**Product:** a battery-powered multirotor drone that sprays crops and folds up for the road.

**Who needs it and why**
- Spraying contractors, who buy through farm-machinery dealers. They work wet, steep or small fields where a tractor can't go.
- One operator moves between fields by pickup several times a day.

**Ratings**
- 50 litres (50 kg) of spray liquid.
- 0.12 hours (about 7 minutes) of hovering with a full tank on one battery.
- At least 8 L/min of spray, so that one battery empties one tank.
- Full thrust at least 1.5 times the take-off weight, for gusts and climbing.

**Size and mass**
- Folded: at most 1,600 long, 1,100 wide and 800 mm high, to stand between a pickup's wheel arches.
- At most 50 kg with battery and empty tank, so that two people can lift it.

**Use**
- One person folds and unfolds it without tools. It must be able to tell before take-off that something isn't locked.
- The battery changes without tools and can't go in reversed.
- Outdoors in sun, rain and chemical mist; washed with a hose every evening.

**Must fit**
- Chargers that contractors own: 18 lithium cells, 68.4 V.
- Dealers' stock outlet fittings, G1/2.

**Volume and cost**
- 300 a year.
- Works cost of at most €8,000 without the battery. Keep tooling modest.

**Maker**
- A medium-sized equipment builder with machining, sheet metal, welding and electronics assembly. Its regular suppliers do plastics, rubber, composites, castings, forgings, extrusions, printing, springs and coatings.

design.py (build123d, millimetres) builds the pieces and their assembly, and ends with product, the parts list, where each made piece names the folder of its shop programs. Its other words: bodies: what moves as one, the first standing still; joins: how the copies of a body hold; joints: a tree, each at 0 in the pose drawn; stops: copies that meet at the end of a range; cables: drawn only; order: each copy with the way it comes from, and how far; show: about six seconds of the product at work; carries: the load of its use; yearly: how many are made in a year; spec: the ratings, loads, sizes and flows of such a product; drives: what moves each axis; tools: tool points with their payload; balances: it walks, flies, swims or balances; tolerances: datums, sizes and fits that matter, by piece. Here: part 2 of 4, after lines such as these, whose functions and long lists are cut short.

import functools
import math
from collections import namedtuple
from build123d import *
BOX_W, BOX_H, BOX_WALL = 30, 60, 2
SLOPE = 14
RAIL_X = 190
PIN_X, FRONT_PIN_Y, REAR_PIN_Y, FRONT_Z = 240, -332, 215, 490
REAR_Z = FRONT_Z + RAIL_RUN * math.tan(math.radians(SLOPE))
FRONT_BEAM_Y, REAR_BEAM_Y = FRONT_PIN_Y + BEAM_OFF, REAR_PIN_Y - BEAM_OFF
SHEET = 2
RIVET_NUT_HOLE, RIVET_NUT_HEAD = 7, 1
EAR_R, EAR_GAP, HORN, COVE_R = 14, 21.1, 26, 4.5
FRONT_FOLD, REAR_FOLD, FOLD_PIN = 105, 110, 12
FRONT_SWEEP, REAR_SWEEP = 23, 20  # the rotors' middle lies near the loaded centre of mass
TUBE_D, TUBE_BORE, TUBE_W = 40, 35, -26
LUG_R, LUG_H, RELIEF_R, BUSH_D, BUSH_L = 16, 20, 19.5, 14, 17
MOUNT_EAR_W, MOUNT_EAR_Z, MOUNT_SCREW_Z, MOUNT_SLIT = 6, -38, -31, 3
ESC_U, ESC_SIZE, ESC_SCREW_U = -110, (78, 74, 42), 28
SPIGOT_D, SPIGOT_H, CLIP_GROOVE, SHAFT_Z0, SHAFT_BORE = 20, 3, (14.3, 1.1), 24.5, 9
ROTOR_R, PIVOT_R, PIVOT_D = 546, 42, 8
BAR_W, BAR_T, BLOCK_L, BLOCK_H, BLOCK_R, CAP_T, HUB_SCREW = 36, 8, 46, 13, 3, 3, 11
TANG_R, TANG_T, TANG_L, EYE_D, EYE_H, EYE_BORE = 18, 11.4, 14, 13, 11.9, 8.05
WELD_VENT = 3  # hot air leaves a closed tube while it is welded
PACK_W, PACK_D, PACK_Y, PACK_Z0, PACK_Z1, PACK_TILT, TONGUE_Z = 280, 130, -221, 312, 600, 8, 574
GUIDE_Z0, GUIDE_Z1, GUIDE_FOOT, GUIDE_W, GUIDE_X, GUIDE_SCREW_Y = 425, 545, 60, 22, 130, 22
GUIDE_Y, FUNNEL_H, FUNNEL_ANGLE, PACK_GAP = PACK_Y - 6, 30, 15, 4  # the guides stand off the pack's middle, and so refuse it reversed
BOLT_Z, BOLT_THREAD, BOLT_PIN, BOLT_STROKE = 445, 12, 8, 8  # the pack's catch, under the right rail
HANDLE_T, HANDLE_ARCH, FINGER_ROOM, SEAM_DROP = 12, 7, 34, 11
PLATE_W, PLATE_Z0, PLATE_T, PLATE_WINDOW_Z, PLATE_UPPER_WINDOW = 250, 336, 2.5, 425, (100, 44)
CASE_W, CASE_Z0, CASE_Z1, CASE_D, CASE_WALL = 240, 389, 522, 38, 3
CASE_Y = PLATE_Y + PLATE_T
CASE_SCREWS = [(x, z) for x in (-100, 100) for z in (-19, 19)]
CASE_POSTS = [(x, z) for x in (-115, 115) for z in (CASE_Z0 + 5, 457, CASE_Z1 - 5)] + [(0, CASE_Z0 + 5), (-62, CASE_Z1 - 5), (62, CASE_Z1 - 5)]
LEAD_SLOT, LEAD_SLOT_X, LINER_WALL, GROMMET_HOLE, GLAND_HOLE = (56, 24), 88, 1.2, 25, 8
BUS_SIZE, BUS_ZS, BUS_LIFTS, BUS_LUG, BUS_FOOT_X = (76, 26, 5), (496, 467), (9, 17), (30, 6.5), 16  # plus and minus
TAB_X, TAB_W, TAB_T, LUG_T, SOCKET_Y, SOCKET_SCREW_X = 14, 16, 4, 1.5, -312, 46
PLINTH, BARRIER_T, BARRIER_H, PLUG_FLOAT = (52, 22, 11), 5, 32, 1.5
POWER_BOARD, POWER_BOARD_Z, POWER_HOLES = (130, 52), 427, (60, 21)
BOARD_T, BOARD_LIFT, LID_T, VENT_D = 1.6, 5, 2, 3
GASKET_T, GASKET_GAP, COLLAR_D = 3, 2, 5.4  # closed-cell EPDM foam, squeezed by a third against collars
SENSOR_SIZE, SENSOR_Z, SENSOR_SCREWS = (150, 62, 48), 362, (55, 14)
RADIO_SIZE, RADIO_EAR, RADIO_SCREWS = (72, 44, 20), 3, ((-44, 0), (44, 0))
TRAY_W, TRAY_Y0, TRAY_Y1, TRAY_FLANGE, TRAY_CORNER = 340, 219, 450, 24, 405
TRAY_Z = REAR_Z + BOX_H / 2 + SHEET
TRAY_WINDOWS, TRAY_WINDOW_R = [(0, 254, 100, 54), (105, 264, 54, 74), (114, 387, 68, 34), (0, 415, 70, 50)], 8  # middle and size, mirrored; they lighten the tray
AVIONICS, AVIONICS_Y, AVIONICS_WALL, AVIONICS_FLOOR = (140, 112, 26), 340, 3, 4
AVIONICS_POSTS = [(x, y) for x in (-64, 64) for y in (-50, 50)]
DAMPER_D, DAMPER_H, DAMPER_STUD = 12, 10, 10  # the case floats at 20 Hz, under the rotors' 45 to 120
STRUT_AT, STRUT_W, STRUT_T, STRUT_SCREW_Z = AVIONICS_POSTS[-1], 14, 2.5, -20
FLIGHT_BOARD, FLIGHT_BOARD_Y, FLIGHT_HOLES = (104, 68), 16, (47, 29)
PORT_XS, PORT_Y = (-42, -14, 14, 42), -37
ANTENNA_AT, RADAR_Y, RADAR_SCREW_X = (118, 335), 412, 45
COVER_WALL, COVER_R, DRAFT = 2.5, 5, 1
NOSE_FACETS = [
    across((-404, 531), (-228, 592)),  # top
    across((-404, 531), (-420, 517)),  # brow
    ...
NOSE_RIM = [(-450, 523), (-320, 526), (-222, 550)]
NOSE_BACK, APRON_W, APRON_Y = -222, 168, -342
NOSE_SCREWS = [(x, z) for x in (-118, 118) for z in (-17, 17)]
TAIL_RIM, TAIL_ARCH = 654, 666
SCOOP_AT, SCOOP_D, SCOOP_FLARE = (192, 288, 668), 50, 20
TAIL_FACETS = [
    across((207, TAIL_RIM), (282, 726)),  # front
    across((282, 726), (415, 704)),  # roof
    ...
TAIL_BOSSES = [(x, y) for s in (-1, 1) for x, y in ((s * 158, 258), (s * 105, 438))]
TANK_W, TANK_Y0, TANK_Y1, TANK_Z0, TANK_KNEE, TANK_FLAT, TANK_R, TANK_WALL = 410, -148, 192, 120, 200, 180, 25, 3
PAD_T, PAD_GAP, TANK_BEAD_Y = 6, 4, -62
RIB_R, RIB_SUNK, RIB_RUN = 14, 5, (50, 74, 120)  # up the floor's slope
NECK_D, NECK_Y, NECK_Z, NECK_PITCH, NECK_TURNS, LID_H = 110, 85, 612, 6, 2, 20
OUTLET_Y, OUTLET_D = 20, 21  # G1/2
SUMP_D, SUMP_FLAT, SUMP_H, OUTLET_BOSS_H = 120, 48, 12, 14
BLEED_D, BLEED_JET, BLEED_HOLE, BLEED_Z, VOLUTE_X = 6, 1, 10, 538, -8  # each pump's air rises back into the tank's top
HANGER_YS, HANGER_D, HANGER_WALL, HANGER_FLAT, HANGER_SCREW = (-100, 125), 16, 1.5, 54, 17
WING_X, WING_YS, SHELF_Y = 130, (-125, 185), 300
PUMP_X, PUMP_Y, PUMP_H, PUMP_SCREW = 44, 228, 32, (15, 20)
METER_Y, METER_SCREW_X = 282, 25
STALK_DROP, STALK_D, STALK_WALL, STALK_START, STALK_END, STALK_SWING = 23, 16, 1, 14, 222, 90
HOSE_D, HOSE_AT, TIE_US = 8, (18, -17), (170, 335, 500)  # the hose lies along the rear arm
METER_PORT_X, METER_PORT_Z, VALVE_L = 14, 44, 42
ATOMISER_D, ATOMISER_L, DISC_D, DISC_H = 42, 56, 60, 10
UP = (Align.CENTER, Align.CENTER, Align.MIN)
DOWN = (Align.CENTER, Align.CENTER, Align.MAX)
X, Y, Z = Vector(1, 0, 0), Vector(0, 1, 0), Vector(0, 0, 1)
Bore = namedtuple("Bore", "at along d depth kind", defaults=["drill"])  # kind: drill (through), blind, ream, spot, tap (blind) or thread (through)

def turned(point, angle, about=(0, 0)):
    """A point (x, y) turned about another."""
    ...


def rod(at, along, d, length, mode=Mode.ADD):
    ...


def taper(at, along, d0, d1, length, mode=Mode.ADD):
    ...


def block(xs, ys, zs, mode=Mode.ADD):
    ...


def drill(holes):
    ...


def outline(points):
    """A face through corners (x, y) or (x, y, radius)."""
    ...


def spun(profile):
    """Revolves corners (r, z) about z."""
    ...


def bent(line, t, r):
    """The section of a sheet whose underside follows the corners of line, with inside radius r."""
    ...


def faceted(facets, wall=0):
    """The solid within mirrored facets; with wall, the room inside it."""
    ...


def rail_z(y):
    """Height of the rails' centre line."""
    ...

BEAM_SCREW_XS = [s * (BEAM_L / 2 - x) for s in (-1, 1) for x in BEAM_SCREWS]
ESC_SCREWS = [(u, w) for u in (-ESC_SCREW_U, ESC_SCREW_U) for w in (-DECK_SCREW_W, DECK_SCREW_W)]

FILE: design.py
def make_controller():
    """Potted speed controller in a finned case, tapped from below."""
    length, width, height = ESC_SIZE
    with BuildPart() as esc:
        Box(*ESC_SIZE, align=UP)
        fillet(esc.edges().filter_by(Axis.Z), 5)
        chamfer(esc.edges().group_by(Axis.Z)[-1], 3)
        with Locations((0, 0, height)):
            with GridLocations(0, 7, 1, 8):
                Box(length - 22, 3.5, 12, mode=Mode.SUBTRACT)
        with BuildSketch(Plane.YZ.offset(-length / 2)):  # sunk panel on the inboard end
            with Locations((0, height / 2 + 3)):
                RectangleRounded(40, 20, 2)
        extrude(amount=0.8, mode=Mode.SUBTRACT)
        drill([Bore(Vector(u, w, 0), Z, 4, 9) for u, w in ESC_SCREWS])
    return esc.part


def make_arm_lamp():
    """Navigation lamp that plugs the mount's outer end."""
    with BuildPart() as lamp:
        spun([(0, -12), (TUBE_D / 2, -12), (TUBE_D / 2, 0), (TUBE_D / 2 - 1, 0), (TUBE_D / 2 - 3, 10, 7), (0, 10)])
    return lamp.part


# ---------------------------------------------------------------- covers


def nose_skin():
    """The canopy's outside, with the scoop on its brow and four screw wells."""
    seat = FRONT_BEAM_Y - BOX_W / 2 - RIVET_NUT_HEAD
    with BuildPart() as skin:
        add(faceted(NOSE_FACETS))
        extrude(Plane.YZ * outline([(-398, 533), (-384, 536.8), (-383, 540), (-398, 540)]), 55, both=True, mode=Mode.SUBTRACT)
        for x, z in NOSE_SCREWS:
            taper((x, seat - COVER_WALL, FRONT_Z + z), -Y, 10.5, 12, 45, Mode.SUBTRACT)
    return skin.part


def make_nose_canopy():
    seat, front = FRONT_BEAM_Y - BOX_W / 2 - RIVET_NUT_HEAD, PACK_Y - PACK_D / 2 - PACK_GAP
    with BuildPart() as room:
        add(faceted(NOSE_FACETS, COVER_WALL))
        for x, z in NOSE_SCREWS:
            taper((x, seat, FRONT_Z + z), -Y, 14.5, 16.2, 50, Mode.SUBTRACT)
    with BuildPart() as trim:  # open to the rails at the sides, and round the battery on top
        extrude(Plane.YZ * outline([*NOSE_RIM, (NOSE_BACK, 650), (-100, 650), (-100, 300), (NOSE_RIM[0][0], 300)]), 300, both=True)
        extrude(Pos(0, 0, 300) * outline([(-APRON_W - 5, -460), (APRON_W + 5, -460), (APRON_W - 2, APRON_Y), (2 - APRON_W, APRON_Y)]), 300, mode=Mode.SUBTRACT)
        half = [(42, SOCKET_Y - 17, 4), (44, front), (PACK_W / 2 + PACK_GAP, front, 6), (PACK_W / 2 + PACK_GAP + 2, NOSE_BACK + 10)]
        extrude(Pos(0, 0, 535) * outline(half + [(-p[0], *p[1:]) for p in half[::-1]]), 100)
    with BuildPart() as canopy:
        add(nose_skin())
        add(room.part, mode=Mode.SUBTRACT)
        add(trim.part, mode=Mode.SUBTRACT)
        drill([Bore(Vector(x, seat, FRONT_Z + z), -Y, 5.5, COVER_WALL) for x, z in NOSE_SCREWS])
    return canopy.part


def scoops(wall=0):
    """Cuts the hollow in each of the tail cover's flanks."""
    (x, y, z), flare = SCOOP_AT, math.radians(SCOOP_FLARE)
    r = SCOOP_D / 2 + wall * math.tan(math.pi / 4 - flare / 2)
    scoop = revolve(Plane.XZ * outline([(0, -wall), (r, -wall, COVER_R + wall), (r + 80 * math.tan(flare), 80 - wall), (0, 80 - wall)]), Axis.Z, mode=Mode.PRIVATE)
    for s in (-1, 1):
        add(Pos(s * x, y, z) * Rot(0, 0, 90 - 90 * s) * scoop, mode=Mode.SUBTRACT)


def tail_skin():
    with BuildPart() as skin:
        add(faceted(TAIL_FACETS))
        scoops()
    return skin.part


def make_tail_cover():
    with BuildPart() as room:
        add(faceted(TAIL_FACETS, COVER_WALL))
        scoops(COVER_WALL)
        block((-300, 300), (100, 600), (600, TAIL_RIM))
        extrude(Plane.XZ.offset(-190) * outline([(-150, TAIL_RIM - 1), (150, TAIL_RIM - 1), (80, TAIL_ARCH, 40), (-80, TAIL_ARCH, 40)]), -40)
        for x, y in TAIL_BOSSES:
            add(Solid.make_cone(4, 4.5, 50, Plane((x, y, TRAY_Z))) - Solid.make_cone(1.65, 1.4, 50, Plane((x, y, TRAY_Z))), mode=Mode.SUBTRACT)
    with BuildPart() as cover:
        add(tail_skin())
        add(room.part, mode=Mode.SUBTRACT)
    return cover.part


# ---------------------------------------------------------------- battery and power case

GUIDE_BACK = RAIL_X - BOX_W / 2 - RIVET_NUT_HEAD
GUIDE_FOOT_T, GUIDE_TIP = 3, 9


def make_battery():
    """Smart pack with a ribbed lid, an arched handle and its plug under the tongue. Funnels lead it onto its guides and push the catch aside, which then bolts it."""
    front, lid = PACK_Y - PACK_D / 2, Plane((0, PACK_Y, PACK_Z1), x_dir=X, z_dir=(0, *turned((0, 1), PACK_TILT)))
    floor, face = GUIDE_X - 0.5, CASE_Z1 + PLINTH[2] + 1
    with BuildPart() as pack:
        with BuildSketch(Plane.XY.offset(PACK_Z0)):
            with Locations((0, PACK_Y)):
                RectangleRounded(PACK_W, PACK_D, 8)
        extrude(amount=320)
        chamfer(pack.edges().group_by(Axis.Z)[0], 6)
        with BuildSketch(lid.offset(-SEAM_DROP)) as seam:  # the lid's seam
            add(lid.offset(-SEAM_DROP).to_local_coords(pack.part.intersect(lid.offset(-SEAM_DROP)).faces()[0]))
            offset(amount=-1, mode=Mode.SUBTRACT)
        extrude(seam.sketch, 1.5, dir=-Z, mode=Mode.SUBTRACT)
        extrude(Pos(0, 0, TONGUE_Z) * outline([(-62, front + 2), (-56, front - 44, 22), (56, front - 44, 22), (62, front + 2)]), 60)
        split(bisect_by=lid, keep=Keep.BOTTOM)
        chamfer(pack.faces().sort_by_distance(lid.origin)[0].edges(), 3)
        with BuildSketch(lid.rotated((90, 0, 0))):  # the handle's arch
            with BuildLine():
                SagittaArc((-85, 0), (85, 0), HANDLE_ARCH)
                Polyline((85, 0), (85, -1), (-85, -1), (-85, 0))
            make_face()
        extrude(amount=11, both=True)
        with BuildSketch(lid):  # finger wells before and behind the handle
            with Locations((0, 27)):
                RectangleRounded(190, 30, 10)
            with Locations((0, -27)):
                RectangleRounded(120, 30, 10)
        extrude(amount=-HANDLE_T - FINGER_ROOM, mode=Mode.SUBTRACT)
        with BuildSketch(lid.offset(-HANDLE_T)):
            Rectangle(110, 50)
        extrude(amount=-FINGER_ROOM, mode=Mode.SUBTRACT)
        with BuildSketch(lid):  # ribs
            with GridLocations(240, 20, 2, 5):
                RectangleRounded(28, 8, 3)
            with Locations((0, 52)):
                RectangleRounded(190, 5, 2)
        extrude(amount=-4, mode=Mode.SUBTRACT)
        with BuildSketch(lid):  # notches along the lid's ends
            with GridLocations(PACK_W, 22, 2, 5):
                RectangleRounded(5, 9, 2)
        extrude(amount=3 - SEAM_DROP, mode=Mode.SUBTRACT)
        with BuildSketch(Plane.XY.offset(PACK_Z0 + FUNNEL_H)) as grooves:
            with Locations((-PACK_W / 2, GUIDE_Y), (PACK_W / 2, GUIDE_Y)):
                Rectangle(PACK_W - 2 * floor, GUIDE_W + 0.8)
        extrude(amount=GUIDE_Z1 - PACK_Z0 - FUNNEL_H, mode=Mode.SUBTRACT)
        extrude(grooves.sketch, -FUNNEL_H - 1, taper=-FUNNEL_ANGLE, mode=Mode.SUBTRACT)
        rod((floor, GUIDE_Y, BOLT_Z), -X, BOLT_PIN + 1.5, BOLT_STROKE + 1, Mode.SUBTRACT)
        for grown, top, mode in ((PLUG_FLOAT + 2, TONGUE_Z, Mode.ADD), (PLUG_FLOAT, face, Mode.SUBTRACT)):  # the plug's hood
            x, y = (size / 2 + grown for size in PLINTH[:2])
            block((-x, x), (SOCKET_Y - y, SOCKET_Y + y), (CASE_Z1 + 4, top), mode)
        block((-BARRIER_T / 2 - PLUG_FLOAT, BARRIER_T / 2 + PLUG_FLOAT), (SOCKET_Y - y, SOCKET_Y + y), (face, CASE_Z1 + BARRIER_H + 1), Mode.SUBTRACT)
        for xs, _, outs in map(contact, (0, 1)):  # the sprung jaws float by PLUG_FLOAT each way, and are drawn as slots
            with BuildSketch(Plane.XY.offset(face + 2 * PLUG_FLOAT)) as jaws:
                with Locations((-sum(xs) / 2, CASE_Y + sum(outs) / 2)):
                    Rectangle(TAB_W, TAB_T)
            extrude(amount=BARRIER_H - PLINTH[2] - 2 * PLUG_FLOAT, mode=Mode.SUBTRACT)
            extrude(jaws.sketch, -2 * PLUG_FLOAT - 0.5, taper=-25, mode=Mode.SUBTRACT)
    return pack.part


PACK_CATCH = (BOLT_THREAD, GUIDE_BACK - GUIDE_X, BOLT_PIN, BOLT_STROKE)


def guide_holes(side):
    """The screws follow the rail's slope; the right guide takes the catch."""
    screws = [Bore(Vector(GUIDE_BACK, side * s * GUIDE_SCREW_Y, rail_z(GUIDE_Y + s * GUIDE_SCREW_Y)), -X, 5.5, GUIDE_FOOT_T) for s in (-1, 1)]
    return screws + [Bore(Vector(GUIDE_BACK, 0, BOLT_Z), -X, *PACK_CATCH[:2], "thread")] * (side > 0)


def guide_section():
    foot, w = GUIDE_BACK - GUIDE_FOOT_T, GUIDE_W / 2
    half = [(GUIDE_X, w, 2), (foot, w, 2), (foot, GUIDE_FOOT / 2), (GUIDE_BACK, GUIDE_FOOT / 2)]
    return outline(half + [(p[0], -p[1], *p[2:]) for p in half[::-1]]) - outline([(x, y, 2) for x, y in ((GUIDE_X + GUIDE_TIP, w - 2), (foot, w - 2), (foot, 2 - w), (GUIDE_X + GUIDE_TIP, 2 - w))])


def make_battery_guide(side):
    with BuildPart() as guide:
        extrude(Pos(0, 0, GUIDE_Z0) * guide_section(), GUIDE_Z1 - GUIDE_Z0)
        drill(guide_holes(side))
    return guide.part


def make_nose_plate():
    """Carries the power case behind and the sensor head in front. Drawn flat: y is the height."""
    top, w = FRONT_Z + BOX_H / 2, PLATE_W / 2
    with BuildPart() as plate:
        with BuildSketch():
            add(outline([(-w, top, 5), (w, top, 5), (w, 450, 10), (75, PLATE_Z0, 6), (-75, PLATE_Z0, 6), (-w, 450, 10)]))
            with Locations(*((x, FRONT_Z + z) for x, z in CASE_SCREWS)):
                Circle(5.5 / 2, mode=Mode.SUBTRACT)
            with Locations((-LEAD_SLOT_X, FRONT_Z), (LEAD_SLOT_X, FRONT_Z)):
                SlotOverall(*LEAD_SLOT, mode=Mode.SUBTRACT)
            with Locations((0, SENSOR_Z)):
                with GridLocations(2 * SENSOR_SCREWS[0], 2 * SENSOR_SCREWS[1], 2, 2):
                    Circle(4.5 / 2, mode=Mode.SUBTRACT)
                Circle(6, mode=Mode.SUBTRACT)
            with Locations((0, PLATE_WINDOW_Z)):
                RectangleRounded(130, 56, 10, mode=Mode.SUBTRACT)
            with Locations((0, FRONT_Z)):
                RectangleRounded(*PLATE_UPPER_WINDOW, 10, mode=Mode.SUBTRACT)
        extrude(amount=PLATE_T)
    return plate.part


def make_sensor_head():
    """Obstacle radar with the pilot's camera between two lamps. Its back lies on z = 0."""
    width, depth, height = SENSOR_SIZE
    with BuildPart() as head:
        Box(width, height, depth, align=UP)
        fillet(head.edges().filter_by(Axis.Z), 14)
        chamfer(head.edges().group_by(Axis.Z)[-1], 4)
        rod(Z * depth, Z, 22, 6)
        rod(Z * (depth + 4), Z, 14, 2, Mode.SUBTRACT)
        for x in (-48, 48):
            taper((x, 0, depth), -Z, 28, 20, 4, Mode.SUBTRACT)
        drill([Bore(Vector(x * SENSOR_SCREWS[0], y * SENSOR_SCREWS[1], 0), Z, 4, 10) for x in (-1, 1) for y in (-1, 1)])
    return head.part


def make_radio_link():
    """Control and video radio with its two antennas, behind the canopy's plastic face. Its back lies on z = 0."""
    with BuildPart() as radio:
        Box(*RADIO_SIZE, align=UP)
        fillet(radio.edges().filter_by(Axis.Z), 5)
        with BuildSketch():
            SlotCenterPoint((0, 0), RADIO_SCREWS[1], 16)
            with Locations(*RADIO_SCREWS):
                Circle(5.5 / 2, mode=Mode.SUBTRACT)
        extrude(amount=RADIO_EAR)
    return radio.part


BUS_FEET = [(0, 0), (-BUS_FOOT_X, 0)]
BUS_TABS = [(TAB_X, y * BUS_LUG[1]) for y in (-1, 1)]
BUS_LUGS = [(x * BUS_LUG[0], y * BUS_LUG[1]) for x in (-1, 1) for y in (-1, 1)]
BUS_HOLES = [Bore(Vector(x, y, BUS_SIZE[2]), -Z, 5, BUS_SIZE[2], "thread") for x, y in BUS_LUGS + BUS_TABS]
POWER_POSTS = [(x * POWER_HOLES[0], y * POWER_HOLES[1]) for x in (-1, 1) for y in (-1, 1)]


def case_rim():
    with BuildSketch() as rim:
        with Locations((0, (CASE_Z0 + CASE_Z1) / 2)):
            RectangleRounded(CASE_W, CASE_Z1 - CASE_Z0, 5)
    return rim.face()


def case_room():
    with BuildSketch() as room:
        with Locations((0, (CASE_Z0 + CASE_Z1) / 2)):
            RectangleRounded(CASE_W - 2 * CASE_WALL, CASE_Z1 - CASE_Z0 - 2 * CASE_WALL, 2)
    return room.face()


SOCKET_SEAT, CASE_VENT = SOCKET_SCREW_X + 8, (0, CASE_Z0 + 25)
CASE_GLANDS = [Bore(Vector(85, CASE_Z0, 22), Y, GLAND_HOLE, CASE_WALL + 2)]  # the sensor head's lead


def case_skin():
    """The power case's outside, with a square seat for the socket."""
    with BuildPart() as skin:
        extrude(Pos(0, 0, CASE_D) * case_rim(), -CASE_D, taper=DRAFT)
        block((-SOCKET_SEAT, SOCKET_SEAT), (CASE_Z1 - 2, CASE_Z1), (0, CASE_D))
    return skin.part


def case_corings():
    """The tall posts are hollow from behind."""
    with BuildPart() as corings:
        for x, y in CASE_POSTS:
            with BuildSketch():
                out = X * math.copysign(4, x) if abs(x) > CASE_W / 2 - 10 else Y * math.copysign(4, y - BUS_ZS[1])
                SlotCenterPoint(Vector(x, y) + out, (x, y), 5.2)
            extrude(amount=CASE_D - 13.5, taper=DRAFT)
        for x, y in BUS_FEET:
            taper((-x, BUS_ZS[1] + y, 0), Z, 4.2, 3.8, BUS_LIFTS[1] - 9)
    return corings.part


def case_windows():
    """What the mould's slide takes out of the top wall: the contacts' window and the socket's screw holes."""
    with BuildPart() as windows:
        with BuildSketch(Plane.XZ.offset(-CASE_Z1)):
            with Locations((0, SOCKET_Y - CASE_Y + 2.5)):
                RectangleRounded(2 * TAB_X + TAB_W + 4, 15, 2)
            with Locations((-SOCKET_SCREW_X, SOCKET_Y - CASE_Y), (SOCKET_SCREW_X, SOCKET_Y - CASE_Y)):
                Circle(4.5 / 2)
        extrude(amount=CASE_WALL + 1.2, taper=DRAFT)
    return windows.part


def make_power_case(drilled=True):
    """Drawn on its back: y is the height, z points to the battery."""
    posts = [*((s * x, z + y, lift, 7, 2.8, 9) for s, z, lift in zip((1, -1), BUS_ZS, BUS_LIFTS) for x, y in BUS_FEET), *((x, POWER_BOARD_Z + y, BOARD_LIFT + 3, 6, 2.3, 8.5) for x, y in POWER_POSTS),
             *((x, y, CASE_D - CASE_WALL, 9, 2.8, 11.2) for x, y in CASE_POSTS)]
    with BuildPart() as case:
        add(case_skin())
        extrude(Pos(0, 0, CASE_D) * case_room(), CASE_WALL - CASE_D, taper=DRAFT, mode=Mode.SUBTRACT)
        for x, y, height, d, pilot, depth in posts:
            taper((x, y, CASE_WALL + height), -Z, d, d + height / 40, height)
            taper((x, y, CASE_WALL + height), -Z, pilot, pilot - depth / 50, depth, Mode.SUBTRACT)
        add(case_skin() - case_corings(), mode=Mode.INTERSECT)
        for x, y in CASE_POSTS:  # collars stop the lid
            taper((x, y, CASE_D), Z, COLLAR_D, COLLAR_D - 0.1, GASKET_GAP)
            taper((x, y, CASE_D), Z, 2.8, 2.9, GASKET_GAP, Mode.SUBTRACT)
        drill([Bore(Vector(x, FRONT_Z + z, 0), Z, 5.5, CASE_WALL) for x, z in CASE_SCREWS] + CASE_GLANDS * drilled)
        with BuildSketch():
            with Locations((-LEAD_SLOT_X, FRONT_Z), (LEAD_SLOT_X, FRONT_Z)):
                SlotOverall(*LEAD_SLOT)
        extrude(amount=CASE_WALL, mode=Mode.SUBTRACT)
        add(case_windows(), mode=Mode.SUBTRACT)
    return case.part


def make_power_lid(gasket=False):
    with BuildPart() as lid:
        with BuildSketch():
            add(case_rim())
            if gasket:
                add(case_room(), mode=Mode.SUBTRACT)
                with Locations(*CASE_POSTS):
                    Circle(4.9)
            else:
                with Locations(CASE_VENT):
                    Circle(VENT_D / 2, mode=Mode.SUBTRACT)
        extrude(amount=GASKET_T if gasket else LID_T)
        with Locations(*CASE_POSTS):
            Hole((COLLAR_D + 0.1 if gasket else 4) / 2)
    return lid.part


def make_lead_liner():
    """Keeps the leads off the edges of beam and nose plate; its flange lies between the two."""
    length, width = (size - 0.5 for size in LEAD_SLOT)
    with BuildPart() as liner:
        with BuildSketch(Plane.XY.offset(-RIVET_NUT_HEAD - BOX_WALL - 0.5)):
            SlotOverall(length, width)
        extrude(amount=RIVET_NUT_HEAD + BOX_WALL + PLATE_T + CASE_WALL + 0.5)
        with BuildSketch():
            SlotOverall(length + 3.5, width + 3.5)
        extrude(amount=0.2 - RIVET_NUT_HEAD)
        with BuildSketch():
            SlotOverall(length - 2 * LINER_WALL, width - 2 * LINER_WALL)
        extrude(amount=10, both=True, mode=Mode.SUBTRACT)
    return liner.part


def make_busbar():
    with BuildPart() as bar:
        with BuildSketch():
            RectangleRounded(*BUS_SIZE[:2], 3)
            with Locations(*BUS_FEET):
                Circle(4.2 / 2, mode=Mode.SUBTRACT)
        extrude(amount=BUS_SIZE[2])
        drill(BUS_HOLES)
    return bar.part


def contact(pole):
    """A contact's extent in the power case: across, up and out; pole 0 is plus."""
    side, face = 1 - 2 * pole, CASE_WALL + BUS_LIFTS[pole] + BUS_SIZE[2]
    return (side * TAB_X - TAB_W / 2, side * TAB_X + TAB_W / 2), (BUS_ZS[pole] - BUS_SIZE[1] / 2, CASE_Z1 + BARRIER_H - 1), (face, face + TAB_T)


def make_contact(pole):
    """A blade of the battery socket, which runs on down to its busbar."""
    with BuildPart() as blade:
        block(*contact(pole))
        chamfer(blade.edges().group_by(Axis.Y)[-1], 1)
        drill([Bore(Vector((1 - 2 * pole) * x, BUS_ZS[pole] + y, 0), Z, 5.5, CASE_D) for x, y in BUS_TABS])
    return blade.part


def make_battery_socket():
    """Housing of the anti-spark socket, in the power case's coordinates: a plinth that sheds water, with a barrier between the poles."""
    z = SOCKET_Y - CASE_Y
    with BuildPart() as socket:
        block((-SOCKET_SCREW_X - 7, SOCKET_SCREW_X + 7), (CASE_Z1, CASE_Z1 + 3), (z - 14, z + 14))
        for width, height in ((PLINTH[0], PLINTH[2]), (BARRIER_T, BARRIER_H)):
            block((-width / 2, width / 2), (CASE_Z1, CASE_Z1 + height), (z - PLINTH[1] / 2, z + PLINTH[1] / 2))
            chamfer(socket.edges().group_by(Axis.Y)[-1], 2)
        drill([Bore(Vector(x, CASE_Z1, z), Y, 4.5, 3) for x in (-SOCKET_SCREW_X, SOCKET_SCREW_X)])
        for pole in (0, 1):
            block(*contact(pole), Mode.SUBTRACT)
    return socket.part


def make_lug():
    """Crimp lug for 10 mm2, its barrel along x."""
    with BuildPart() as lug:
        with BuildSketch():
            with Locations((4, 0)):
                SlotOverall(19, 11)
        extrude(amount=LUG_T)
        rod((9, 0, 3.5), X, 7, 10)
        Hole(5.3 / 2)
    return lug.part


def make_board(size, holes):
    with BuildPart() as board:
        with BuildSketch():
            RectangleRounded(*size, 3)
            with GridLocations(2 * holes[0], 2 * holes[1], 2, 2):
                Circle(3.2 / 2, mode=Mode.SUBTRACT)
        extrude(amount=BOARD_T)
    return board.part


def make_power_board():
    return make_board(POWER_BOARD, POWER_HOLES)


def make_flight_board():
    return make_board(FLIGHT_BOARD, FLIGHT_HOLES)


# ---------------------------------------------------------------- tail

TRAY_LINE = [(SHEET - TRAY_W / 2, -TRAY_FLANGE), (SHEET - TRAY_W / 2, -SHEET), (TRAY_W / 2 - SHEET, -SHEET), (TRAY_W / 2 - SHEET, -TRAY_FLANGE)]
FLIGHT_POSTS = [(x * FLIGHT_HOLES[0], FLIGHT_BOARD_Y + y * FLIGHT_HOLES[1]) for x in (-1, 1) for y in (-1, 1)]

def make_tail_tray():
    """Screwed on the rear beam; its flanges butt against the beam's back. Its top is z = 0."""
    back, flat = REAR_BEAM_Y + BOX_W / 2, TRAY_W / 2 - 2 * SHEET
    half = [(flat + 4, TRAY_Y0, 4), (flat + 4, back - 4, 2), (flat - 2, back - 4), (flat - 2, back), (flat, back), (flat, TRAY_CORNER), (flat - 2, TRAY_CORNER), (flat - 2, TRAY_CORNER + 6), (105, TRAY_Y1, 10)]
    with BuildPart() as tray:
        extrude(Plane.XZ.offset(-back) * bent(TRAY_LINE, SHEET, SHEET), back - TRAY_CORNER)
        extrude(outline(half + [(-p[0], *p[1:]) for p in half[::-1]]), -SHEET)
        holes = [*((x, REAR_BEAM_Y, 5.5) for x in BEAM_SCREW_XS), *((x, y, 4.5) for x, y in TAIL_BOSSES), *((x, AVIONICS_Y + y, 4.5) for x, y in AVIONICS_POSTS),
                 *((s * ANTENNA_AT[0], ANTENNA_AT[1], 10.5) for s in (-1, 1)), *((s * RADAR_SCREW_X, RADAR_Y, 4.5) for s in (-1, 1))]
        drill([Bore(Vector(x, y, 0), -Z, d, SHEET) for x, y, d in holes])
        with BuildSketch():
            with Locations((0, AVIONICS_Y + PORT_Y - 13)):  # the plugs hang through
                RectangleRounded(110, 80, 12, align=(Align.CENTER, Align.MIN))
            for x, y, width, length in TRAY_WINDOWS:
                with Locations((-x, y), (x, y)):
                    RectangleRounded(width, length, TRAY_WINDOW_R)
        extrude(amount=-SHEET, mode=Mode.SUBTRACT)
    return tray.part


STRUT_RUN, STRUT_DROP = AVIONICS_Y + STRUT_AT[1] - REAR_BEAM_Y - BOX_W / 2 - RIVET_NUT_HEAD, BOX_H / 2 - STRUT_SCREW_Z
STRUT_LINE = [(-8, 0), (14, 0), (STRUT_RUN, STRUT_DROP - 16), (STRUT_RUN, STRUT_DROP + 8)]
STRUT_BORES = [Bore(Vector(), Z, 4.5, STRUT_T), Bore(Vector(STRUT_RUN, 0, STRUT_DROP), -X, 5.5, STRUT_T)]


def make_tail_strut():
    """Props the tray from the foot of the rear beam; drawn upside down."""
    with BuildPart() as strut:
        extrude(Plane.XZ * bent(STRUT_LINE, STRUT_T, STRUT_T), STRUT_W / 2, both=True)
        drill(STRUT_BORES)
    return strut.part


def make_damper():
    """Gel bobbin with an M4 stud at each end."""
    with BuildPart() as damper:
        Cylinder(DAMPER_D / 2, DAMPER_H, align=UP)
        rod(Z * -DAMPER_STUD, Z, 4, DAMPER_H + 2 * DAMPER_STUD)
    return damper.part


AVIONICS_HOLES = [
    *(Bore(Vector(x, y, AVIONICS[2]), -Z, 3, 7, "tap") for x, y in AVIONICS_POSTS),
    *(Bore(Vector(x, y, 0), Z, 4, DAMPER_STUD + 1.5, "tap") for x, y in AVIONICS_POSTS),
    *(Bore(Vector(x, y, AVIONICS_FLOOR + BOARD_LIFT), -Z, 3, 5.5, "tap") for x, y in FLIGHT_POSTS),
    *(Bore(Vector(x, PORT_Y, 0), Z, 16, AVIONICS_FLOOR, "thread") for x in PORT_XS),  # M12 panel sockets, M16 x 1.5
]


def avionics_room():
    x, y, post = AVIONICS[0] / 2 - AVIONICS_WALL, AVIONICS[1] / 2 - AVIONICS_WALL, 10
    quarter = [(x - post, y, COVE_R), (x - post, y - post, 4), (x, y - post, COVE_R)]
    half = quarter + [(a, -b, r) for a, b, r in quarter[::-1]]
    return outline(half + [(-a, -b, r) for a, b, r in half])


def make_avionics_case():
    with BuildPart() as case:
        with BuildSketch():
            RectangleRounded(*AVIONICS[:2], 6)
        extrude(amount=AVIONICS[2])
        extrude(Pos(0, 0, AVIONICS_FLOOR + BOARD_LIFT) * avionics_room(), AVIONICS[2], mode=Mode.SUBTRACT)
        floor = outline([(x, y, COVE_R) for x, y in ((-42.5, 53), (42.5, 53), (42.5, -21), (56, -21), (56, -53), (-56, -53), (-56, -21), (-42.5, -21))])
        extrude(Pos(0, 0, AVIONICS_FLOOR) * floor, AVIONICS[2], mode=Mode.SUBTRACT)  # leaves two ledges for the board
        drill(AVIONICS_HOLES)
    return case.part


def make_avionics_lid(gasket=False):
    with BuildPart() as lid:
        with BuildSketch():
            RectangleRounded(*AVIONICS[:2], 6)
            if gasket:
                add(avionics_room(), mode=Mode.SUBTRACT)
            else:
                Circle(VENT_D / 2, mode=Mode.SUBTRACT)  # the barometer breathes here
            with Locations(*AVIONICS_POSTS):
                Circle((6 if gasket else 3.4) / 2, mode=Mode.SUBTRACT)
        extrude(amount=GASKET_T if gasket else LID_T)
    return lid.part


def make_panel_socket():
    """M12 socket; its hexagon seats on z = 0, its M16 thread points to -z."""
    with BuildPart() as socket:
        with BuildSketch():
            RegularPolygon(18 / 2, 6, major_radius=False, rotation=30)
        extrude(amount=3)
        rod((0, 0, -9), Z, 16, 9)
        rod((0, 0, 3), Z, 14, 11)
        rod((0, 0, 6), Z, 12, 8, Mode.SUBTRACT)
    return socket.part


def make_plug():
    """Moulded M12 plug whose boot splits into four leads, in its socket's coordinates."""
    with BuildPart() as plug:
        spun([(0, 6), (6, 6), (6, 14), (7.5, 14), (7.5, 24), (6.5, 24), (6.5, 38), (6, 48), (0, 48)])
    return plug.part


def make_antenna():
    """Satellite antenna on an M10 stud."""
    with BuildPart() as antenna:
        spun([(0, -12), (5, -12), (5, 0), (28, 0), (28, 12, 3), (20, 21, 8), (0, 22)])
    return antenna.part


def make_terrain_radar():
    with BuildPart() as radar:
        Box(110, 50, 24, align=DOWN)
        fillet(radar.edges().filter_by(Axis.Z), 8)
        chamfer(radar.edges().group_by(Axis.Z)[0], 3)
        drill([Bore(X * x, -Z, 4, 10) for x in (-RADAR_SCREW_X, RADAR_SCREW_X)])
    return radar.part


# ---------------------------------------------------------------- spray kit


HANGER_X = RAIL_X + BOX_W / 2 + RIVET_NUT_HEAD + HANGER_D / 2
FLOOR_FALL = (TANK_KNEE - TANK_Z0) / (TANK_W / 2 - TANK_FLAT / 2)
RIB_OFF = math.sqrt((RIB_R + HANGER_D / 2 + 1) ** 2 - (RIB_SUNK + SHEET + HANGER_D / 2) ** 2)


def tank_body(wall=0):
    """The tank's outside; with wall, the room in it. Its roof follows the rails, its floor falls to a sump."""
    w, flat = TANK_W / 2, TANK_FLAT / 2
    drop = (BOX_H / 2 + PAD_GAP + wall) / math.cos(math.radians(SLOPE))
    section = bent_inward([(-w, 700), (-w, TANK_KNEE), (-flat, TANK_Z0), (flat, TANK_Z0), (w, TANK_KNEE), (w, 700)], wall)
    r, (low, full, high) = RIB_R - wall, RIB_RUN
    rib = revolve(Plane.XZ * outline([(0, low), (RIB_SUNK - 1 - wall, low), (r, full, 12 - wall), (r, high - wall, r - 1), (0, high - wall)]), Axis.Z, mode=Mode.PRIVATE)
    with BuildPart() as body:
        extrude(Plane.XZ.offset(-TANK_Y0 - wall) * outline(section), TANK_Y0 - TANK_Y1 + 2 * wall)
        split(bisect_by=Plane((0, 0, rail_z(0) - drop), z_dir=(0, *turned((0, 1), SLOPE))), keep=Keep.BOTTOM)
        fillet(body.edges(), TANK_R - wall)
        for z in (290, 400):  # beads stiffen the walls and the roof
            for y, s in ((TANK_Y0, -1), (TANK_Y1, 1)):
                rod((-TANK_W, y + s * 22, z), X, 60 + 2 * wall, 2 * TANK_W, Mode.SUBTRACT)
        rod((-TANK_W, TANK_BEAD_Y, rail_z(TANK_BEAD_Y) - 11), X, 60 + 2 * wall, 2 * TANK_W, Mode.SUBTRACT)
        for s in (-1, 1):
            rod((s * (w + 23), sum(HANGER_YS) / 2, TANK_Z0), Z, 60 + 2 * wall, NECK_Z, Mode.SUBTRACT)
            up = Vector(s, 0, FLOOR_FALL).normalized()
            for y in (HANGER_YS[0] + RIB_OFF, HANGER_YS[1] - RIB_OFF):  # ribs in the floor, between the hangers, keep the tank from sliding
                add(Plane(Vector(s * flat, y, TANK_Z0) + up.cross(Y * s) * RIB_SUNK, x_dir=Y, z_dir=up) * rib)
        taper((0, OUTLET_Y, TANK_Z0 + wall), -Z, SUMP_D - wall / 3, SUMP_FLAT - wall / 3, SUMP_H)
        rod((0, NECK_Y, 500), Z, NECK_D - 2 * wall, NECK_Z - 500 - wall)
        fillet(body.edges().filter_by(GeomType.ELLIPSE).sort_by_distance((0, NECK_Y, rail_z(NECK_Y) - drop))[0], 8 + wall)
    return body.part


def bent_inward(line, t):
    """The corners of line, moved by t to its left."""
    points = [Vector(p) for p in line]
    ways = [(b - a).normalized() for a, b in zip(points, points[1:])]
    pairs = [(ways[max(k - 1, 0)], ways[min(k, len(ways) - 1)]) for k in range(len(points))]
    return [tuple(p + Z.cross(a + b) * (t / (1 + a.dot(b))))[:2] for p, (a, b) in zip(points, pairs)]


BLEED_HOLES = [Bore(Vector(s * (PUMP_X + VOLUTE_X), TANK_Y1, BLEED_Z), -Y, BLEED_HOLE, TANK_WALL + 2) for s in (1, -1)]
TANK_HOLES = [Bore(Vector(0, OUTLET_Y, TANK_Z0 - SUMP_H), Z, OUTLET_D, TANK_WALL + 2), *BLEED_HOLES]


def neck_thread(play=0, run_out=0):
    """The turns of the neck's moulded thread, under z = 0; with play, their groove in the lid."""
    r, start = NECK_D / 2, -(NECK_TURNS + run_out + 0.6) * NECK_PITCH
    section = outline([(r - 0.5, -1.9 - play), (r + 1.8 + play, -0.7 - play / 2), (r + 1.8 + play, 0.7 + play / 2), (r - 0.5, 1.9 + play)])
    turn = Solid.sweep(Plane.XZ * section, Wire([Edge.make_helix(NECK_PITCH, NECK_PITCH / 2, r)]), is_frenet=True)
    return [Pos(0, 0, start + k * NECK_PITCH / 2) * Rot(0, 0, 180 * k) * turn for k in range(2 * (NECK_TURNS + run_out))]


def tank_skin():
    with BuildPart() as skin:
        add(tank_body())
        for turn in neck_thread():
            add(Pos(0, NECK_Y, NECK_Z) * turn)
    return skin.part


def make_tank():
    with BuildPart() as tank:
        add(tank_skin())
        add(tank_body(TANK_WALL), mode=Mode.SUBTRACT)
        rod((0, NECK_Y, NECK_Z), -Z, NECK_D - 2 * TANK_WALL, TANK_WALL + 1, Mode.SUBTRACT)
        drill(TANK_HOLES)
    return tank.part


def make_tank_lid():
    """Vented screw lid; it seats on the neck at z = 0."""
    with BuildPart() as lid:
        with BuildSketch(Plane.XY.offset(-LID_H)):
            Circle(NECK_D / 2 + 7)
            with PolarLocations(NECK_D / 2 + 11, 16):
                Circle(6, mode=Mode.SUBTRACT)
        extrude(amount=LID_H + 3)
        rod(Z * -LID_H, Z, NECK_D + 0.8, LID_H, Mode.SUBTRACT)
        for turn in neck_thread(0.4, 2):
            add(Rot(0, 0, 10) * turn, mode=Mode.SUBTRACT)
        taper(Z * 3, Z, 26, 22, 5)
        Hole(1)
    return lid.part


def make_tank_pad():
    with BuildPart() as pad:
        Box(14, 120, PAD_T, align=DOWN)
    return pad.part


PUMP_FEET = [(x * PUMP_SCREW[0], y * PUMP_SCREW[1]) for x, y in ((0, -1), (2, 1))]
def under_tank(x, gap):
    """The tank's floor from -x to x, gap lower."""
    rise = TANK_Z0 + (x - TANK_FLAT / 2) * FLOOR_FALL - gap * math.hypot(1, FLOOR_FALL)
    corner = TANK_FLAT / 2 + gap * math.tan(math.atan(FLOOR_FALL) / 2)
    return [(-x, rise), (-corner, TANK_Z0 - gap), (corner, TANK_Z0 - gap), (x, rise)]


TANK_TRAY_LINE = under_tank(WING_X, SHEET)
HANGER_R, FLAT_W, FLAT_RUN_OUT = TANK_R + SHEET + HANGER_D / 2, math.pi * (HANGER_D - HANGER_WALL) / 2 + HANGER_WALL, 1.2 * HANGER_D


def make_tank_tray():
    """A trough under the tank, and behind it a shelf for the pumps."""
    flat = TANK_FLAT / 2 - 10
    with BuildPart() as tray:
        extrude(Plane.XZ.offset(-WING_YS[0]) * bent(TANK_TRAY_LINE, SHEET, TANK_R), WING_YS[0] - WING_YS[1])
        extrude(Pos(0, 0, TANK_Z0) * outline([(-flat, WING_YS[1]), (flat, WING_YS[1]), (flat, SHELF_Y, 20), (-flat, SHELF_Y, 20)]), -SHEET)
        with BuildSketch(Plane.XY.offset(TANK_Z0)):
            with Locations((0, sum(HANGER_YS) / 2)):
                RectangleRounded(2 * flat - 30, HANGER_YS[1] - HANGER_YS[0] - 50, 20)
            with Locations(*((s * (PUMP_X + x), PUMP_Y + s * y) for s in (-1, 1) for x, y in PUMP_FEET), *((s * METER_SCREW_X, METER_Y) for s in (-1, 1))):
                Circle(4.5 / 2)
            with Locations((0, PUMP_Y - 4)):  # the suction hoses
                RectangleRounded(48, 32, 8)
        extrude(amount=-SHEET, mode=Mode.SUBTRACT)
    return tray.part


def hanger_corners(y):
    top = rail_z(y) + HANGER_FLAT / 2
    return [Vector(x, 0, z) for x, z in ((-HANGER_X, top), *under_tank(HANGER_X, SHEET + HANGER_D / 2), (HANGER_X, top))]


def hanger_holes(y):
    face = HANGER_X - HANGER_D / 2 + 2 * HANGER_WALL
    vent = Bore(Z * (TANK_Z0 - SHEET - HANGER_D), Z, WELD_VENT, HANGER_WALL + 1)
    return [*(Bore(Vector(s * face, 0, rail_z(y) + z), X * -s, 5.5, 2 * HANGER_WALL) for s in (-1, 1) for z in (-HANGER_SCREW, HANGER_SCREW)), vent]


def make_hanger(y):
    """A tube bent round the tank, its ends pressed flat against the rails."""
    corners, t = hanger_corners(y), 2 * HANGER_WALL
    top = corners[0].Z
    neck = top - HANGER_FLAT - FLAT_RUN_OUT
    with BuildPart() as hanger:
        with BuildLine() as line:
            FilletPolyline([(-HANGER_X, 0, neck), *corners[1:-1], (HANGER_X, 0, neck)], radius=HANGER_R)
        with BuildSketch(Plane((-HANGER_X, 0, neck), z_dir=-Z)):
            Circle(HANGER_D / 2)
            Circle(HANGER_D / 2 - HANGER_WALL, mode=Mode.SUBTRACT)
        sweep(path=line.wire())
        for s in (-1, 1):
            add(Pos(s * HANGER_X, 0, neck) * Rot(0, 0, 90 - 90 * s) * flat_end(t))
        drill(hanger_holes(y))
    return hanger.part


def flat_end(t):
    """From the round tube at z = 0 to its end, pressed toward -x."""
    def ring(d):
        return Wire([Edge.make_three_point_arc(*(turned((d / 2, 0), 90 * k + a) for a in (-45, 0, 45))) for k in range(4)])

    def pressed(thick, wide, z):
        x, r, half = (t - HANGER_D) / 2, thick / 2, (wide - thick) / 2
        return Wire([Edge.make_line((x + r, -half, z), (x + r, half, z)), Edge.make_three_point_arc((x + r, half, z), (x, half + r, z), (x - r, half, z)),
                     Edge.make_line((x - r, half, z), (x - r, -half, z)), Edge.make_three_point_arc((x - r, -half, z), (x, -half - r, z), (x + r, -half, z))])

    outside = Solid.make_loft([ring(HANGER_D), pressed(t, FLAT_W, FLAT_RUN_OUT), pressed(t, FLAT_W, FLAT_RUN_OUT + HANGER_FLAT)], ruled=True)
    return outside - Solid.make_loft([ring(HANGER_D - t), pressed(0.2, FLAT_W - t, FLAT_RUN_OUT - 0.3)], ruled=True)


OUTLET_AXIS, OUTLET_BORE, COCK_D, DRAIN_L, TAIL_D, TAIL_X, TAIL_Y = -17, 12, 20, 36, 9, 14, 92
FILTER_Y, FILTER_D, FILTER_THREAD, FILTER_MOUTH, FILTER_FLOOR, BOWL_L, BOWL_NECK = 42, 40, 34, 20, -7, 56, 10


def make_outlet_boss():
    """Spin-welded under the sump, so that nothing stands above the floor."""
    with BuildPart() as boss:
        spun([(OUTLET_D / 2, 0), (22, 0), (22, -3), (16, -3), (16, -OUTLET_BOSS_H), (OUTLET_D / 2, -OUTLET_BOSS_H)])
    return boss.part


def make_outlet():
    """A three-way cock on a G1/2 swivel, a drain spout, and a filter head with two hose tails. It seals under the boss at z = 0."""
    z, branch = OUTLET_AXIS, TAIL_Y - 21
    with BuildPart() as outlet:
        spun([(0, OUTLET_BOSS_H), (OUTLET_D / 2, OUTLET_BOSS_H), (OUTLET_D / 2, 0), (16, 0), (16, -4), (14, -4), (14, z - 11), (0, z - 11)])
        rod((0, -DRAIN_L, z), Y, OUTLET_BORE + 4, DRAIN_L + FILTER_Y)
        rod((FILTER_MOUTH, FILTER_Y, z), -X, FILTER_D, 44)
        rod((-TAIL_X - 8, branch, z), X, 15, 2 * TAIL_X + 16)
        for d, mode in ((12, Mode.ADD), (TAIL_D, Mode.SUBTRACT)):
            for x, y in ((-TAIL_X, FILTER_Y), (TAIL_X, branch)):
                rod((x, y, z), Y, d, TAIL_Y - y, mode)
        rod((-TAIL_X - 5, branch, z), X, TAIL_D + 1, 2 * TAIL_X + 10, Mode.SUBTRACT)
        rod((FILTER_MOUTH, FILTER_Y, z), -X, FILTER_THREAD, FILTER_MOUTH - FILTER_FLOOR, Mode.SUBTRACT)
        rod((FILTER_MOUTH, FILTER_Y, z), -X, 16, 41, Mode.SUBTRACT)
        rod((0, -DRAIN_L, z), Y, OUTLET_BORE, DRAIN_L + FILTER_Y, Mode.SUBTRACT)
        rod(Z * z, Z, OUTLET_BORE + 1, OUTLET_BOSS_H - z, Mode.SUBTRACT)
        rod(Z * (z + 11), -Z, COCK_D + 0.1, 22, Mode.SUBTRACT)
    return outlet.part


def make_drain_cock():
    """The cock's plug and handle, set to spray; a quarter turn shuts the tank off, a half turn drains it."""
    with BuildPart() as cock:
        rod(Z * 10.9, -Z, COCK_D, 23)
        block((-2.5, 2.5), (-12, 19), (-20, -12))
        rod(Z * 11, -Z, OUTLET_BORE + 1, 18, Mode.SUBTRACT)
        rod((0, 0, 0), Y, OUTLET_BORE, COCK_D, Mode.SUBTRACT)
    return cock.part


def make_strainer():
    """A bowl with its mesh thimble, which screws out of the filter head by hand while the tank stays full."""
    r, seat = FILTER_THREAD / 2, FILTER_FLOOR - FILTER_MOUTH
    with BuildPart() as strainer:
        spun([(r - 2.5, -BOWL_NECK), (r, -BOWL_NECK), (r, 0), (FILTER_D / 2, 0), (FILTER_D / 2, 4), (r, 4), (r, BOWL_L, 3), (0, BOWL_L), (0, BOWL_L - 2.5), (8.5, BOWL_L - 2.5), (8.5, seat), (10, seat),
              (10, BOWL_L - 2.5), (r - 2.5, BOWL_L - 2.5)])
        with Locations((0, 0, (seat + BOWL_L) / 2)):
            with PolarLocations(9.25, 6):
                Box(4, 7, BOWL_L - seat - 12, mode=Mode.SUBTRACT)
        with Locations((0, 0, BOWL_L / 2)):
            with PolarLocations(r, 6):
                Box(3, 2.5, BOWL_L / 2)
    return strainer.part


def make_pump():
    """Volute, with a bleed jet at its top, and brushless motor on a foot; the axis is x, PUMP_H over the foot."""
    with BuildPart() as pump:
        rod((-22, 0, PUMP_H), X, 58, 28)
        rod((6, 0, PUMP_H), X, 50, 72)
        block((-8, 52), (-26, 26), (0, 9))
        rod((VOLUTE_X, 20, PUMP_H), Z, 12, 44)
        rod((VOLUTE_X, 0, PUMP_H), -X, 16, 30)
        rod((-30, 0, PUMP_H), -Z, 12, 16)
        rod((VOLUTE_X, 0, PUMP_H), Z, BLEED_D, 40)
        rod((VOLUTE_X, 0, PUMP_H), Z, BLEED_JET, 40, Mode.SUBTRACT)
        rod((-17, 0, PUMP_H), X, 46, 18, Mode.SUBTRACT)
        rod((1, 0, PUMP_H), X, 30, 45, Mode.SUBTRACT)
        rod((46, 0, PUMP_H), X, 8.1, 20, Mode.SUBTRACT)
        rod((VOLUTE_X, 20, PUMP_H), Z, 7, 44, Mode.SUBTRACT)
        rod((VOLUTE_X, 0, PUMP_H), -X, TAIL_D + 1, 27, Mode.SUBTRACT)
        rod((-30, 0, PUMP_H), -Z, TAIL_D, 16, Mode.SUBTRACT)
        drill([Bore(Vector(x, y, 0), Z, 4, 7) for x, y in PUMP_FEET])
    return pump.part


def make_impeller():
    """Six vanes on the magnet rotor; the axis is z."""
    with BuildPart() as impeller:
        spun([(0, -2), (22, -2), (22, 0.9), (14.5, 0.9), (14.5, 45.9), (4, 45.9), (4, 65), (0, 65)])
        with Locations((0, 0, -2)):
            with PolarLocations(13, 6):
                Box(17, 2, 14, align=DOWN)
    return impeller.part


def make_flow_meter():
    """Two channels, upward."""
    with BuildPart() as meter:
        Box(64, 24, 40, align=UP)
        fillet(meter.edges().filter_by(Axis.Z), 4)
        for s in (-1, 1):
            rod((s * METER_PORT_X, 0, 40), Z, 10, 12)
            rod((s * 32, 0, 22), X * s, 10, 10)
            rod((s * METER_PORT_X, 0, 19), Z, 6, 33, Mode.SUBTRACT)
            rod((s * 11, 0, 22), X * s, 6, 31, Mode.SUBTRACT)
        drill([Bore(X * x, Z, 4, 8) for x in (-METER_SCREW_X, METER_SCREW_X)])
    return meter.part


def make_check_valve():
    """Its spring keeps the tank from siphoning through a stopped pump."""
    with BuildPart() as valve:
        spun([(5, 0), (9, 0), (9, VALVE_L - 10), (6.5, VALVE_L - 8), (6.5, VALVE_L), (3, VALVE_L), (3, 8), (5, 8)])
    return valve.part


def make_hose_tie():
    """Round the arm tube and the hose, which lies toward +x."""
    reach, r, small = math.hypot(*HOSE_AT), TUBE_D / 2, HOSE_D / 2
    touch = math.degrees(math.acos((r - small) / reach))
    with BuildPart() as tie:
        with BuildSketch():
            for grown, mode in ((1.3, Mode.ADD), (0, Mode.SUBTRACT)):
                side = [turned((r + grown, 0), touch), turned((reach + small + grown, 0), touch, (reach, 0))]
                add(Circle(r + grown, mode=Mode.PRIVATE) + Pos(reach, 0) * Circle(small + grown, mode=Mode.PRIVATE) + outline(side + [(x, -y) for x, y in side[::-1]]), mode=mode)
        extrude(amount=4.8 / 2, both=True)
        block((-4, 4), (r + 0.5, r + 4.5), (-3.5, 3.5))
    return tie.part


FRICTION_T, BROAD_WASHER_T, DISC_SPRING_H = 0.6, 1, 0.8
KNUCKLE_GAP, KNUCKLE_W = MOUNT_EAR_W + FRICTION_T, MOUNT_EAR_W + 5


def make_stalk_knuckle():
    """Straddles the mount's ears; its back stops on them when stowed, its heel on the mount's end when down."""
    back = MOUNT_EAR_Z - MOUNT_SCREW_Z
    with BuildPart() as knuckle:
        extrude(Plane.XZ * outline([(11, back), (11, -20, 3), (-4, -STALK_DROP - 11, 6), (-42, -STALK_DROP - 11), (-42, -12), (-24, back)]), KNUCKLE_W, both=True)
        rod(Y * -KNUCKLE_GAP, Y, 21, 2 * KNUCKLE_GAP, Mode.SUBTRACT)
        for y in (-KNUCKLE_W, KNUCKLE_GAP):
            rod(Y * y, Y, -2 * back, KNUCKLE_W - KNUCKLE_GAP)
            block((back, -back), (y, y + KNUCKLE_W - KNUCKLE_GAP), (back, 0))
        drill([Bore(Y * -KNUCKLE_W, Y, 5.3, 2 * KNUCKLE_W), Bore(Vector(-STALK_START, 0, -STALK_DROP), -X, STALK_D + 0.2, 40)])
    return knuckle.part


def make_stalk():
    with BuildPart() as stalk:
        Cylinder(STALK_D / 2, STALK_END - STALK_START, align=UP)
        Hole(STALK_D / 2 - STALK_WALL)
    return stalk.part


def make_atomiser():
    """Sealed brushless motor with a feed tube; its spigot goes into the stalk at z = 0."""
    r = ATOMISER_D / 2
    with BuildPart() as case:
        spun([(0, -20), (STALK_D / 2 - 1.05, -20), (STALK_D / 2 - 1.05, 0), (12, 0), (r, 8), (r, ATOMISER_L), (0, ATOMISER_L)])
        rod((0, 13, -8), Z, 8, 20)
        rod((0, 13, -8), Z, 4, ATOMISER_L + 8, Mode.SUBTRACT)
        rod(Z * 14, Z, 20, ATOMISER_L - 24, Mode.SUBTRACT)
        rod(Z * ATOMISER_L, -Z, 8.1, 10, Mode.SUBTRACT)
    return case.part


def make_atomiser_rotor():
    """Its shaft ends in a flat, and is tapped for the disc's screw."""
    with BuildPart() as rotor:
        spun([(0, 14.1), (9.5, 14.1), (9.5, ATOMISER_L - 10.1), (4, ATOMISER_L - 10.1), (4, ATOMISER_L + 9), (0, ATOMISER_L + 9)])
        block((3, 5), (-5, 5), (ATOMISER_L + 2, ATOMISER_L + 9), Mode.SUBTRACT)
        rod(Z * (ATOMISER_L + 9), -Z, 3, 9, Mode.SUBTRACT)
    return rotor.part


def make_spray_disc():
    """A shallow bowl, open to the feed tube, with a ring of teeth that break the film into drops."""
    r = DISC_D / 2
    with BuildPart() as disc:
        spun([(0, 0), (6.5, 0), (6.5, DISC_H - 2.5), (18, DISC_H - 2.5), (r - 4, 3), (r, 3), (r, 5), (r - 3, 5), (19, DISC_H), (0, DISC_H)])
        with Locations((0, 0, 3)):
            with PolarLocations(r - 2, 36):
                Box(3, 1.5, 3, align=DOWN)
        with BuildSketch():
            Circle(4.1)
            with Locations((5.1, 0)):
                Rectangle(4, 10, mode=Mode.SUBTRACT)
        extrude(amount=7, mode=Mode.SUBTRACT)
        Hole(3.4 / 2)
    return disc.part


# ---------------------------------------------------------------- standard parts

CAP_HEADS = {3: (5.5, 2.5), 4: (7, 3), 5: (8.5, 4), 6: (10, 5)}  # diameter, key
BUTTON_HEADS = {3: (5.7, 1.65, 2), 4: (7.6, 2.2, 2.5), 5: (9.5, 2.75, 3)}  # diameter, height, key
LOCK_NUTS = {4: (7, 3.2, 5), 5: (8, 4.7, 6.2), 6: (10, 5.2, 7), 10: (16, 8.4, 11.4)}  # across flats, hexagon, height
PAN_HEADS = {2.9: (5.6, 2.4), 3.5: (6.6, 2.9), 4.2: (8, 3.1)}
PLUNGER_COLLAR = 4
SHOULDER_SCREWS = {6: (5, 9.5, 10, 4.5, 3), 8: (6, 11, 13, 5.5, 4), 12: (10, 16, 18, 9, 6)}  # thread, its length, head, its height, key


def key_socket(z, key, depth):
    extrude(Pos(0, 0, z) * outline([turned((key / math.sqrt(3), 0), 60 * k) for k in range(6)]), -depth, mode=Mode.SUBTRACT)


def shank(d, length):
    return [(0, -length), (0.38 * d, -length), (d / 2, 0.12 * d - length), (d / 2, 0)]


@functools.cache
def make_cap_screw(d, length):
    head, key = CAP_HEADS[d]
    with BuildPart() as screw:
        spun([*shank(d, length), (head / 2, 0), (head / 2, 0.9 * d), (head / 2 - 0.1 * d, d), (0, d)])
        key_socket(d, key, 0.55 * d)
    return screw.part


@functools.cache
def make_button_screw(d, length):
    head, height, key = BUTTON_HEADS[d]
    with BuildPart() as screw:
        spun([*shank(d, length), (head / 2, 0), (head / 2, 0.15 * height), (0.4 * head, 0.7 * height), (0.22 * head, height), (0, height)])
        key_socket(height, key, 0.7 * height)
    return screw.part


@functools.cache
def make_tapping_screw(d, length):
    head, height = PAN_HEADS[d]
    with BuildPart() as screw:
        spun([(0, -length), (0.1 * d, -length), (d / 2, 0.8 * d - length), (d / 2, 0), (head / 2, 0), (head / 2, 0.55 * height), (0.34 * head, height), (0, height)])
        with Locations((0, 0, height)):
            Box(0.5 * head, 0.7, height, mode=Mode.SUBTRACT)
            Box(0.7, 0.5 * head, height, mode=Mode.SUBTRACT)
    return screw.part


@functools.cache
def make_lock_nut(d):
    flats, hexagon, height = LOCK_NUTS[d]
    with BuildPart() as nut:
        with BuildSketch():
            RegularPolygon(flats / 2, 6, major_radius=False)
        extrude(amount=hexagon)
        taper(Z * hexagon, Z, 0.94 * flats, 0.8 * flats, height - hexagon)
        Hole(d / 2)
    return nut.part


def make_thin_nut():
    with BuildPart() as nut:
        with BuildSketch():
            RegularPolygon(16 / 2, 6, major_radius=False)
        extrude(amount=5)
        Hole(10 / 2)
    return nut.part


def make_shoulder_screw(d, length):
    """ISO 7379; the shoulder's end is z = 0."""
    thread, reach, head, height, key = SHOULDER_SCREWS[d]
    r = d / 2 - 0.015
    with BuildPart() as screw:
        spun([*shank(thread, reach), (r - 0.3, 0), (r, 0.3), (r, length), (head / 2, length), (head / 2, length + height - 0.5), (head / 2 - 0.5, length + height), (0, length + height)])
        key_socket(length + height, key, 0.6 * height)
    return screw.part


def make_ring(bore, outside, height):
    """Washers and bearing rings."""
    # Wave washers are drawn flat, and bearings without balls and seals
    with BuildPart() as ring:
        Cylinder(outside / 2, height, align=UP)
        Hole(bore / 2)
    return ring.part


def make_flanged_bush():
    with BuildPart() as bush:
        spun([(FOLD_PIN / 2, 1), (10, 1), (10, 0), (BUSH_D / 2, 0), (BUSH_D / 2, 1.6 - BUSH_L), (BUSH_D / 2 - 0.2, 1 - BUSH_L), (FOLD_PIN / 2, 1 - BUSH_L)])
    return bush.part


def make_rivet_nut():
    """M5, as set in a 2 mm wall."""
    with BuildPart() as nut:
        spun([(2.5, RIVET_NUT_HEAD), (5, RIVET_NUT_HEAD), (5, 0), (RIVET_NUT_HOLE / 2, 0), (RIVET_NUT_HOLE / 2, -12), (2.5, -12)])
    return nut.part


def make_grommet(hole, bore, panel, squeeze=0):
    """The panel reaches down from z = 0."""
    rim, neck, lip = hole / 2 + 3, hole / 2 + squeeze, hole / 2 + (hole - bore) / 5
    with BuildPart() as grommet:
        spun([(bore / 2, 2), (rim, 2, 0.8), (rim, 0), (neck, 0), (neck, -panel), (lip, -panel), (lip, -panel - 2, 0.8), (bore / 2, -panel - 2)])
    return grommet.part


def make_vent_patch():
    with BuildPart() as patch:
        Cylinder(12 / 2, 0.4, align=UP)
    return patch.part


def make_disc_spring():
    """DIN 2093 A 12.5, drawn as fitted: 0.2 lower than free."""
    with BuildPart() as disc:
        spun([(12.5 / 2, 0), (12.5 / 2, 0.7), (6.2 / 2, DISC_SPRING_H), (6.2 / 2, DISC_SPRING_H - 0.7)])
    return disc.part


def make_circlip():
    with BuildPart() as clip:
        with BuildSketch():
            with Locations((0, -0.4)):
                Circle(9.2)
            with Locations((-2.6, 9), (2.6, 9)):
                Circle(1.8)
            Circle(CLIP_GROOVE[0] / 2, mode=Mode.SUBTRACT)
            Rectangle(1.4, 12, align=(Align.CENTER, Align.MIN), mode=Mode.SUBTRACT)
            with Locations((-2.6, 9), (2.6, 9)):
                Circle(0.85, mode=Mode.SUBTRACT)
        extrude(amount=-1)
    return clip.part


def make_dowel(d, length):
    with BuildPart() as dowel:
        Cylinder(d / 2, length, align=UP)
        chamfer(dowel.edges().filter_by(GeomType.CIRCLE), 0.4)
    return dowel.part


def make_plunger(d, length, pin, stroke):
    """Body of an indexing plunger; its hexagon seats on z = 0."""
    # The spring inside it isn't drawn
    with BuildPart() as plunger:
        spun([*shank(d, length), (0, 0)])
        with BuildSketch():
            RegularPolygon(d / 2 + 1, 6, major_radius=False)
        extrude(amount=PLUNGER_COLLAR)
        Hole(pin / 2 + 0.03)
    return plunger.part


def make_plunger_pin(d, length, pin, stroke):
    """Its pin and knob, at rest."""
    seat, r = PLUNGER_COLLAR, d - 1
    with BuildPart() as knob:
        spun([*shank(pin, length + stroke), (pin / 2, seat), (d / 2, seat), (d / 2, seat + 5, 2), (r, seat + 7, 1), (r, seat + 11, 2), (0, seat + 11)])
    return knob.part


# ---------------------------------------------------------------- where each copy stands

# hand: 1 if the arm folds anticlockwise; spin: 1 if its rotor turns anticlockwise; hub, lag: the angles of the hub bar and the first blade at rest
Arm = namedtuple("Arm", "name side end hand spin fold hub lag")
ARMS = [Arm("front right", 1, 1, 1, 1, 82, -39, 16), Arm("front left", -1, 1, -1, -1, 96, 214, -17), Arm("rear right", 1, -1, -1, -1, 0, 88, 39), Arm("rear left", -1, -1, 1, 1, 0, -34, 12)]
FRONT, REAR = ARMS[:2], ARMS[2:]
SIDES = (1, -1)
BLOCK_CORNER = (PIVOT_R - BLOCK_L / 2 + BLOCK_R, BAR_W / 2 - BLOCK_R)
BLADE_FOLD = math.degrees(math.pi - math.asin((TANG_R + BLOCK_R) / math.hypot(*BLOCK_CORNER)) - math.atan2(BLOCK_CORNER[1], BLOCK_CORNER[0]))
SEAL_T, SEAL_GAP = 2, 1.6


def facing(at, way):
    """A place whose z points that way."""
    return Plane(at, z_dir=way).location


def pin(arm):
    return Vector(arm.side * PIN_X, FRONT_PIN_Y, FRONT_Z) if arm.end > 0 else Vector(arm.side * PIN_X, REAR_PIN_Y, REAR_Z)


def corner(arm, x, y, z):
    """A point of an arm's root, given as for the front right one."""
    return pin(arm) + Vector(arm.side * x, arm.end * y, z)


def heading(arm):
    sweep = -FRONT_SWEEP if arm.end > 0 else REAR_SWEEP
    return (sweep if arm.side > 0 else 180 - sweep) + arm.hand * arm.fold


def upright(arm):
    return Pos(pin(arm)) * Rot(0, 0, heading(arm))


def hinge(arm):
    """Socket and lever are turned over on the arms that fold clockwise."""
    return upright(arm) * Rot(90 - 90 * arm.hand, 0, 0)
